Builders of small CNC routers, mills and printers drive their tables with 16 mm ball screws. They need a nut housing bracket that joins the flanged ball nut to the underside of the table. It has to centre the nut, stop it turning and carry its thrust both ways without backlash.

The builder screws down through the table from above, because the space beneath is closed once the axis is together. Before it is locked, the bracket must be free to settle in line with the screw. The nut never leaves its screw, and the grease nipple in its flange rim must stay reachable. The axis runs indoors among chips, dust and oil mist. The bracket is sold alone, and builders drill their tables to suit it.

The nut is fixed: DIN 69051, hole pattern 1. Its barrel is 28 g6 for the first 10 mm behind the flange and no larger beyond, with a small radius at the flange's root. The flange is 48 mm across, 40 mm over two flats and 10 mm thick. It has six clearance holes for M5 on a 38 mm circle, three a side, at 0 and 45 degrees either way from the line parallel to the flats.

| Target or limit | Value |
|---|---|
| Yearly volume | 5,000 |
| Static thrust, each way (the screw's rating) | 3.1 kN, no slip or permanent set |
| Working thrust, reversing | 1 kN |
| Screw leads | 4, 5 and 10 mm |
| Room along the screw x across x below the table | 45 x 60 x 45 mm |
| Screw axis below the table | at most 22 mm |
| Axis height, piece to piece | within 0.2 mm |
| Flange face square to the nut's axis | within 0.03 mm |
| Mass | at most 150 g |

The designer's answer:

**What the thrust does**

The worst load is 3.1 kN along the screw, either way. The nut also tries to turn the bracket. At a lead of 10 mm and 90% efficiency, that torque is 3,100 x 0.010 / (2π x 0.9) = 5.5 N m. The larger moment comes from the offset between screw and table: with the axis 20 mm from the table it is 3,100 x 0.020 = 62 N m, tipping the bracket along its length. Any slip at the table is backlash, so the joint there matters more than the stress in the metal.

**Getting the nut close to the table**

The flange decides how close the axis can come. With its flats upright, its rim reaches 24 mm from the axis. Even at the allowed 22 mm it would stand 2 mm into the table. With the flats parallel to the table it reaches only 20 mm, so I lay it that way and set the axis at 20 mm. The flat is then flush with the mounting face. A table that ends at the flange needs nothing, but one that overhangs the flange needs a shim or a relief. Another millimetre of axis height would avoid that. I keep the lower axis and the shorter lever for now. Whether builders will take the shim is still to be asked of the buyer; if not, the axis must go to 21 mm.

I draw the table face at the bottom. For the body I compare an angle bracket with a solid block. An angle bracket has an upright plate for the flange and a foot under the barrel. At the 22 mm limit the foot is at most 22 - 14 = 8 mm thick, so its threads are at most 8 mm long. I want about 11 mm of screw in aluminium, for reasons given below. Thickening the foot beside the barrel turns it into a block anyway. The block wins: 40 mm long, 52 mm wide and 40 mm high, with a 28 mm bore right through. That leaves 6 mm of metal above and below the bore and 12 mm at each side, where the table's threads can go.

The two corners away from the table carry little, so I bevel them by 12.5 mm at 45 degrees. This saves 2 x 12.5² / 2 x 40 = 6,250 mm³, or 17 g. The bevels lie 23.7 mm from the axis, so the flange's rim overhangs them by 0.3 mm, which does no harm. Cutting deeper would thin the 2.2 mm of metal outside the upper flange threads.

**Ten threads in a small block**

The flange needs six M5 threads on its 38 mm circle. M5 x 20 screws pass through the 10 mm flange and go 10 mm in, so I give 12 mm of full thread. At 4.5 N m each screw clamps with about 4.5 / (0.2 x 0.005) = 4.5 kN. Six give 27 kN against a pull of 3.1 kN, so the flange stays shut on its seat when the thrust reverses. Between each thread and the bore there is 19 - 2.5 - 14 = 2.5 mm of wall.

The table joint works by friction. Dowels in ready-drilled holes would stop slip too, but they would fix the block before it had settled in line with the screw. Screws in clearance holes let it move until they are tightened. Four M5 screws at 8 N m, dry, give 8 / (0.2 x 0.005) = 8 kN each. At a friction of 0.15 the base holds 4 x 8 x 0.15 = 4.8 kN. Two such screws would hold 2.4 kN, which is too little.

Over a stress area of 14.2 mm², 8 kN is 563 MPa. That leaves a class 8.8 screw, with a proof stress of 580 MPa, no room for the twist of tightening. So the table screws are class 10.9, on hard washers. They go 11 mm into 12 mm of full thread. I estimate that the aluminium strips at about 12 kN, 1.5 times the preload, and a pull-out test must confirm it.

The table holes stand 40 mm apart across the block and 24 mm along it. The flange holes run 16 mm into the block, and the front table holes lie 8 mm behind the seat, so they pass each other. Side by side, the gap to the lower flange holes is 20 - 13.4 - 5 = 1.6 mm. The tips of the front table holes stop 1.7 mm under the middle flange holes. M6 would cut the 1.6 mm to 1.1 mm for grip that clean faces don't need. Moving the front pair clear behind the flange holes would about halve the 24 mm spacing, and so about double the pull that the tipping moment puts on each pair.

With 32 kN of clamping, the 62 N m shifts the centre of pressure by 62 / 32 = 1.9 mm. The base stays closed as long as the shift is under a sixth of its length, about 6.5 mm.

Each blind hole needs room beyond its full thread. The tap's tip takes two pitches and I drill two more, 15.2 mm in all before the drill's point. The mouths are countersunk to 5.6 mm.

**One section, cut to length**

The outline and the bore are the same along the whole length, which suits a hollow extrusion. Milling from solid bar would turn the bore's 24.6 cm³, about 66 g a piece, into chips. Die casting would need draft and bring pores into threads and bore. At 5,000 a year, a little over 200 m of bar, a die for this one section is reasonable. I choose 6063-T6, which extrudes and anodises well. A steel block of this shape would weigh nearly three times as much and break the mass limit.

The die gives the four upper long edges their 1.5 mm radius and leaves stock in the bore and on the base. The shop saws the bar and mills the base first, with its two rounded edges and four threads, because the height of the bore is measured from it. Then it faces the plain end and roughs the bore. The outside is tumbled matt before the seat and the finished bore are cut.

Seat, finished bore and flange threads are cut in one set-up, so squareness does not depend on clamping the block again. Soft jaws hold the base on one side and both bevels in a vee on the other. The force then stays off the 6 mm wall beyond the bore, which flat jaws would squeeze out of round.

The bore is H8, 28.000 to 28.033 mm, which gives the g6 pilot 0.007 to 0.053 mm of clearance. Only the first 10 mm locates the nut, but a straight bore needs no step. The 0.8 mm chamfer at the seat eases the barrel in and clears the radius at the flange's root. Clear anodising protects the block, which has no moving parts for chips, dust or oil mist to harm. A 10 micrometre layer closes the bore by about 0.01 mm, so the bore is cut that much larger.

**Fitting it**

The bracket is one piece; the builder supplies nut and screws. He degreases the base, its threads and the table, and slides the block over the screw, tapped end first, onto the barrel. He turns the flats parallel to the base, with the nipple in reach, and tightens the six flange screws crosswise. With the screw in its supports, he starts the four table screws, runs the table to both ends, shims any gap and tightens to 8 N m.

**Check against the brief**

- Room: met, at 40 x 52 x 40 mm within 45 x 60 x 45 mm.
- Axis below the table: met, at 20 mm, which leaves 2 mm for a shim.
- Mass: met. About 49.3 cm³ x 2.7 g/cm³ = 133 g, listed as 135 g, against 150 g.
- Nut fit: met by the drawn sizes. The flange rim and its nipple stay outside the block.
- Fastening from above, and settling before locking: met, by threads in the base and clearance holes in the table, which at 5.5 mm leave 0.25 mm each way.
- Static thrust without slip: to be tested. The calculation gives 4.8 kN on clean, dry faces. Oil (friction 0.10) brings it to 3.2 kN. Oil and a fifth of the preload lost bring it to 2.6 kN, which misses 3.1 kN. Degreasing is therefore part of the fitting instructions, but oil mist may still creep in, so this miss stays open. A third pair of table screws, midway between the two, would hold 6 x 8 x 0.8 x 0.10 = 3.8 kN; it isn't in the model yet.
- Permanent set at 3.1 kN: to be tested. The most heavily drilled section keeps about 1,040 mm², for a direct stress of 3 MPa, so the threads are the place to watch.
- Working thrust: met, with 2.6 kN of grip even in that worst case against 1 kN. If the table screws took all the tipping, each would swing by 1,000 x 0.020 / 0.024 / 2 = 417 N either way. That is 29 MPa, against a fatigue limit of about 60 MPa for M5 threads.
- Leads: met. The 5.5 N m at 10 mm is small beside the flange screws' grip, 27 kN x 0.15 x 0.019 m = 77 N m. At the table it shifts the centre of pressure sideways by only 5.5 / 32 = 0.2 mm.
- Axis height within 0.2 mm and seat square within 0.03 mm: to be tested on first pieces.
- Volume: 5,000 a year suits the extrusion; not costed.

Three weak spots remain to be settled: the thin metal between crossing holes, which the pull-out test must also load, the dependence on clean faces, and the shim under an overhanging table.

design.py (build123d, millimetres) builds the pieces and their assembly, and ends with product, the parts list, where each made piece names the folder of its shop programs. Its other words: bodies: what moves as one, the first standing still; order: each copy with the way it comes from, and how far; stands: false if it is held, hung or bolted down; mounted: what a wall, door or bench holds; part_of: the larger machine; carries: the load of its use; yearly: how many are made in a year; spec: the ratings, loads, sizes and flows of such a product.

FILE: design.py
"""Ball screw nut housing: joins the flanged nut of a 16 mm ball screw to a machine table."""
from math import cos, radians, sin, tan

from build123d import *


# Block: the bore runs along x, and the base lies on z = 0
LENGTH = 40
WIDTH = 52
HEIGHT = 40
BEVEL = 12.5  # both top corners, at 45 degrees
CORNER_R = 1.5  # the six long edges
EDGE_BREAK = 0.4  # chamfer on the outline of both ends

# Nut seat, for a DIN 69051 flange with hole pattern 1, its flats parallel to the base
BORE_D = 28  # H8, for the nut's g6 pilot
BORE_CHAMFER = 0.8
AXIS_Z = HEIGHT / 2  # the flange's flat is flush with the base: a table that overhangs it is shimmed
SEAT_X = -LENGTH / 2
BOLT_CIRCLE_D = 38
BOLT_ANGLES = (0, 45, 135, 180, 225, 315)
FLANGE_THREAD_DEPTH = 12  # full thread, for M5 x 20 screws through the 10 mm flange

# Holes in the base for the table's screws: class 10.9 on hard washers at 8 N m, for 8 kN each,
# so that friction on the degreased base carries 4.8 kN of thrust
BASE_HOLES_ALONG = 24
BASE_HOLES_ACROSS = 40
BASE_THREAD_DEPTH = 12  # full thread, for screws that go 11 mm in

# Blind holes tapped M5, ISO 261 coarse
THREAD_D = 5
THREAD_PITCH = 0.8
TAP_DRILL_D = THREAD_D - THREAD_PITCH
TAP_LEAD = 2 * THREAD_PITCH  # a form E tap's tip runs this far beyond the full thread
TAP_ROOM = 2 * THREAD_PITCH  # drilled beyond the tap's tip
DRILL_ANGLE = 140
DRILL_POINT = TAP_DRILL_D / 2 / tan(radians(DRILL_ANGLE / 2))
COUNTERSINK_D = 5.6  # at 90 degrees

MATERIAL = "aluminium 6063-T6"
RATED_THRUST = 3100  # newtons, each way

SEAT = Plane((SEAT_X, 0, AXIS_Z), x_dir=(0, 1, 0), z_dir=(-1, 0, 0))
BASE = Plane((0, 0, 0), x_dir=(1, 0, 0), z_dir=(0, 0, -1))
FLANGE_HOLES = [Pos(BOLT_CIRCLE_D / 2 * cos(radians(angle)), BOLT_CIRCLE_D / 2 * sin(radians(angle)))
                for angle in BOLT_ANGLES]
BASE_HOLES = GridLocations(BASE_HOLES_ALONG, BASE_HOLES_ACROSS, 2, 2).locations


def section():
    """The block's outline, with the middle of its base at the origin."""
    with BuildSketch() as outline:
        Rectangle(WIDTH, HEIGHT, align=(Align.CENTER, Align.MIN))
        chamfer(outline.vertices().group_by(Axis.Y)[-1], BEVEL)
        fillet(outline.vertices(), CORNER_R)
    return outline.sketch


def tapped_hole(thread_depth):
    """What a countersunk blind thread takes away, from z = 0 downward."""
    drill_depth = thread_depth + TAP_LEAD + TAP_ROOM
    with BuildPart() as hole:
        with BuildSketch(Plane.XZ):
            Polygon((0, 0),
                    (0, -drill_depth - DRILL_POINT),
                    (TAP_DRILL_D / 2, -drill_depth),
                    (TAP_DRILL_D / 2, -thread_depth),
                    (THREAD_D / 2, -thread_depth),
                    (THREAD_D / 2, -(COUNTERSINK_D - THREAD_D) / 2),
                    (COUNTERSINK_D / 2, 0), align=None)
        revolve(axis=Axis.Z)
    return hole.part


def make_housing():
    outline = section()
    flange_hole = tapped_hole(FLANGE_THREAD_DEPTH)
    base_hole = tapped_hole(BASE_THREAD_DEPTH)
    with BuildPart() as housing:
        # Extruded block
        with BuildSketch(Plane.YZ):
            add(outline)
        extrude(amount=LENGTH / 2, both=True)
        chamfer(housing.faces().filter_by(Axis.X).edges(), EDGE_BREAK)

        # Bore for the nut's barrel
        with Locations(SEAT):
            Hole(BORE_D / 2)
        chamfer(housing.edges(Select.LAST).filter_by(GeomType.CIRCLE), BORE_CHAMFER)

        # Six threads for the nut's flange
        with Locations(SEAT), Locations(*FLANGE_HOLES):
            add(flange_hole, mode=Mode.SUBTRACT)

        # Four threads for the table
        with Locations(BASE), Locations(*BASE_HOLES):
            add(base_hole, mode=Mode.SUBTRACT)
    return housing.part


if __name__ == "__main__":
    assembly = Compound(children=[
        Location((0, 0, 0)) * make_housing(),  # Housing-1
    ])

product = {
    "name": "Ball screw nut housing",
    "yearly": 5000,
    "part_of": "ball screw axis of a CNC machine",
    "pieces": {"Housing": {"folder": "housing", "material": MATERIAL, "finish": "matt anodised aluminium"}},
    "bodies": {"housing": ["Housing-1"]},
    "order": [{"put": ["Housing-1"]}],
    "stands": False,
    "mounted": ["Housing-1"],  # screwed to the machine's table
    "carries": [{"on": ["Housing-1"], "newtons": RATED_THRUST, "way": [1, 0, 0]}],
    "spec": {
        "size": [LENGTH, WIDTH, HEIGHT],
        "grams": 135,
        "mates": [["Housing-1", "nut housing 16", [SEAT_X, 0, AXIS_Z], [-1, 0, 0]],
                  *[["Housing-1", "M5", list(hole.position), [0, 0, -1]] for hole in BASE_HOLES]],
        "loads": [{"on": "Housing-1", "newtons": RATED_THRUST, "way": [way, 0, 0], "at": [SEAT_X, 0, AXIS_Z]}
                  for way in (1, -1)],
    },
}
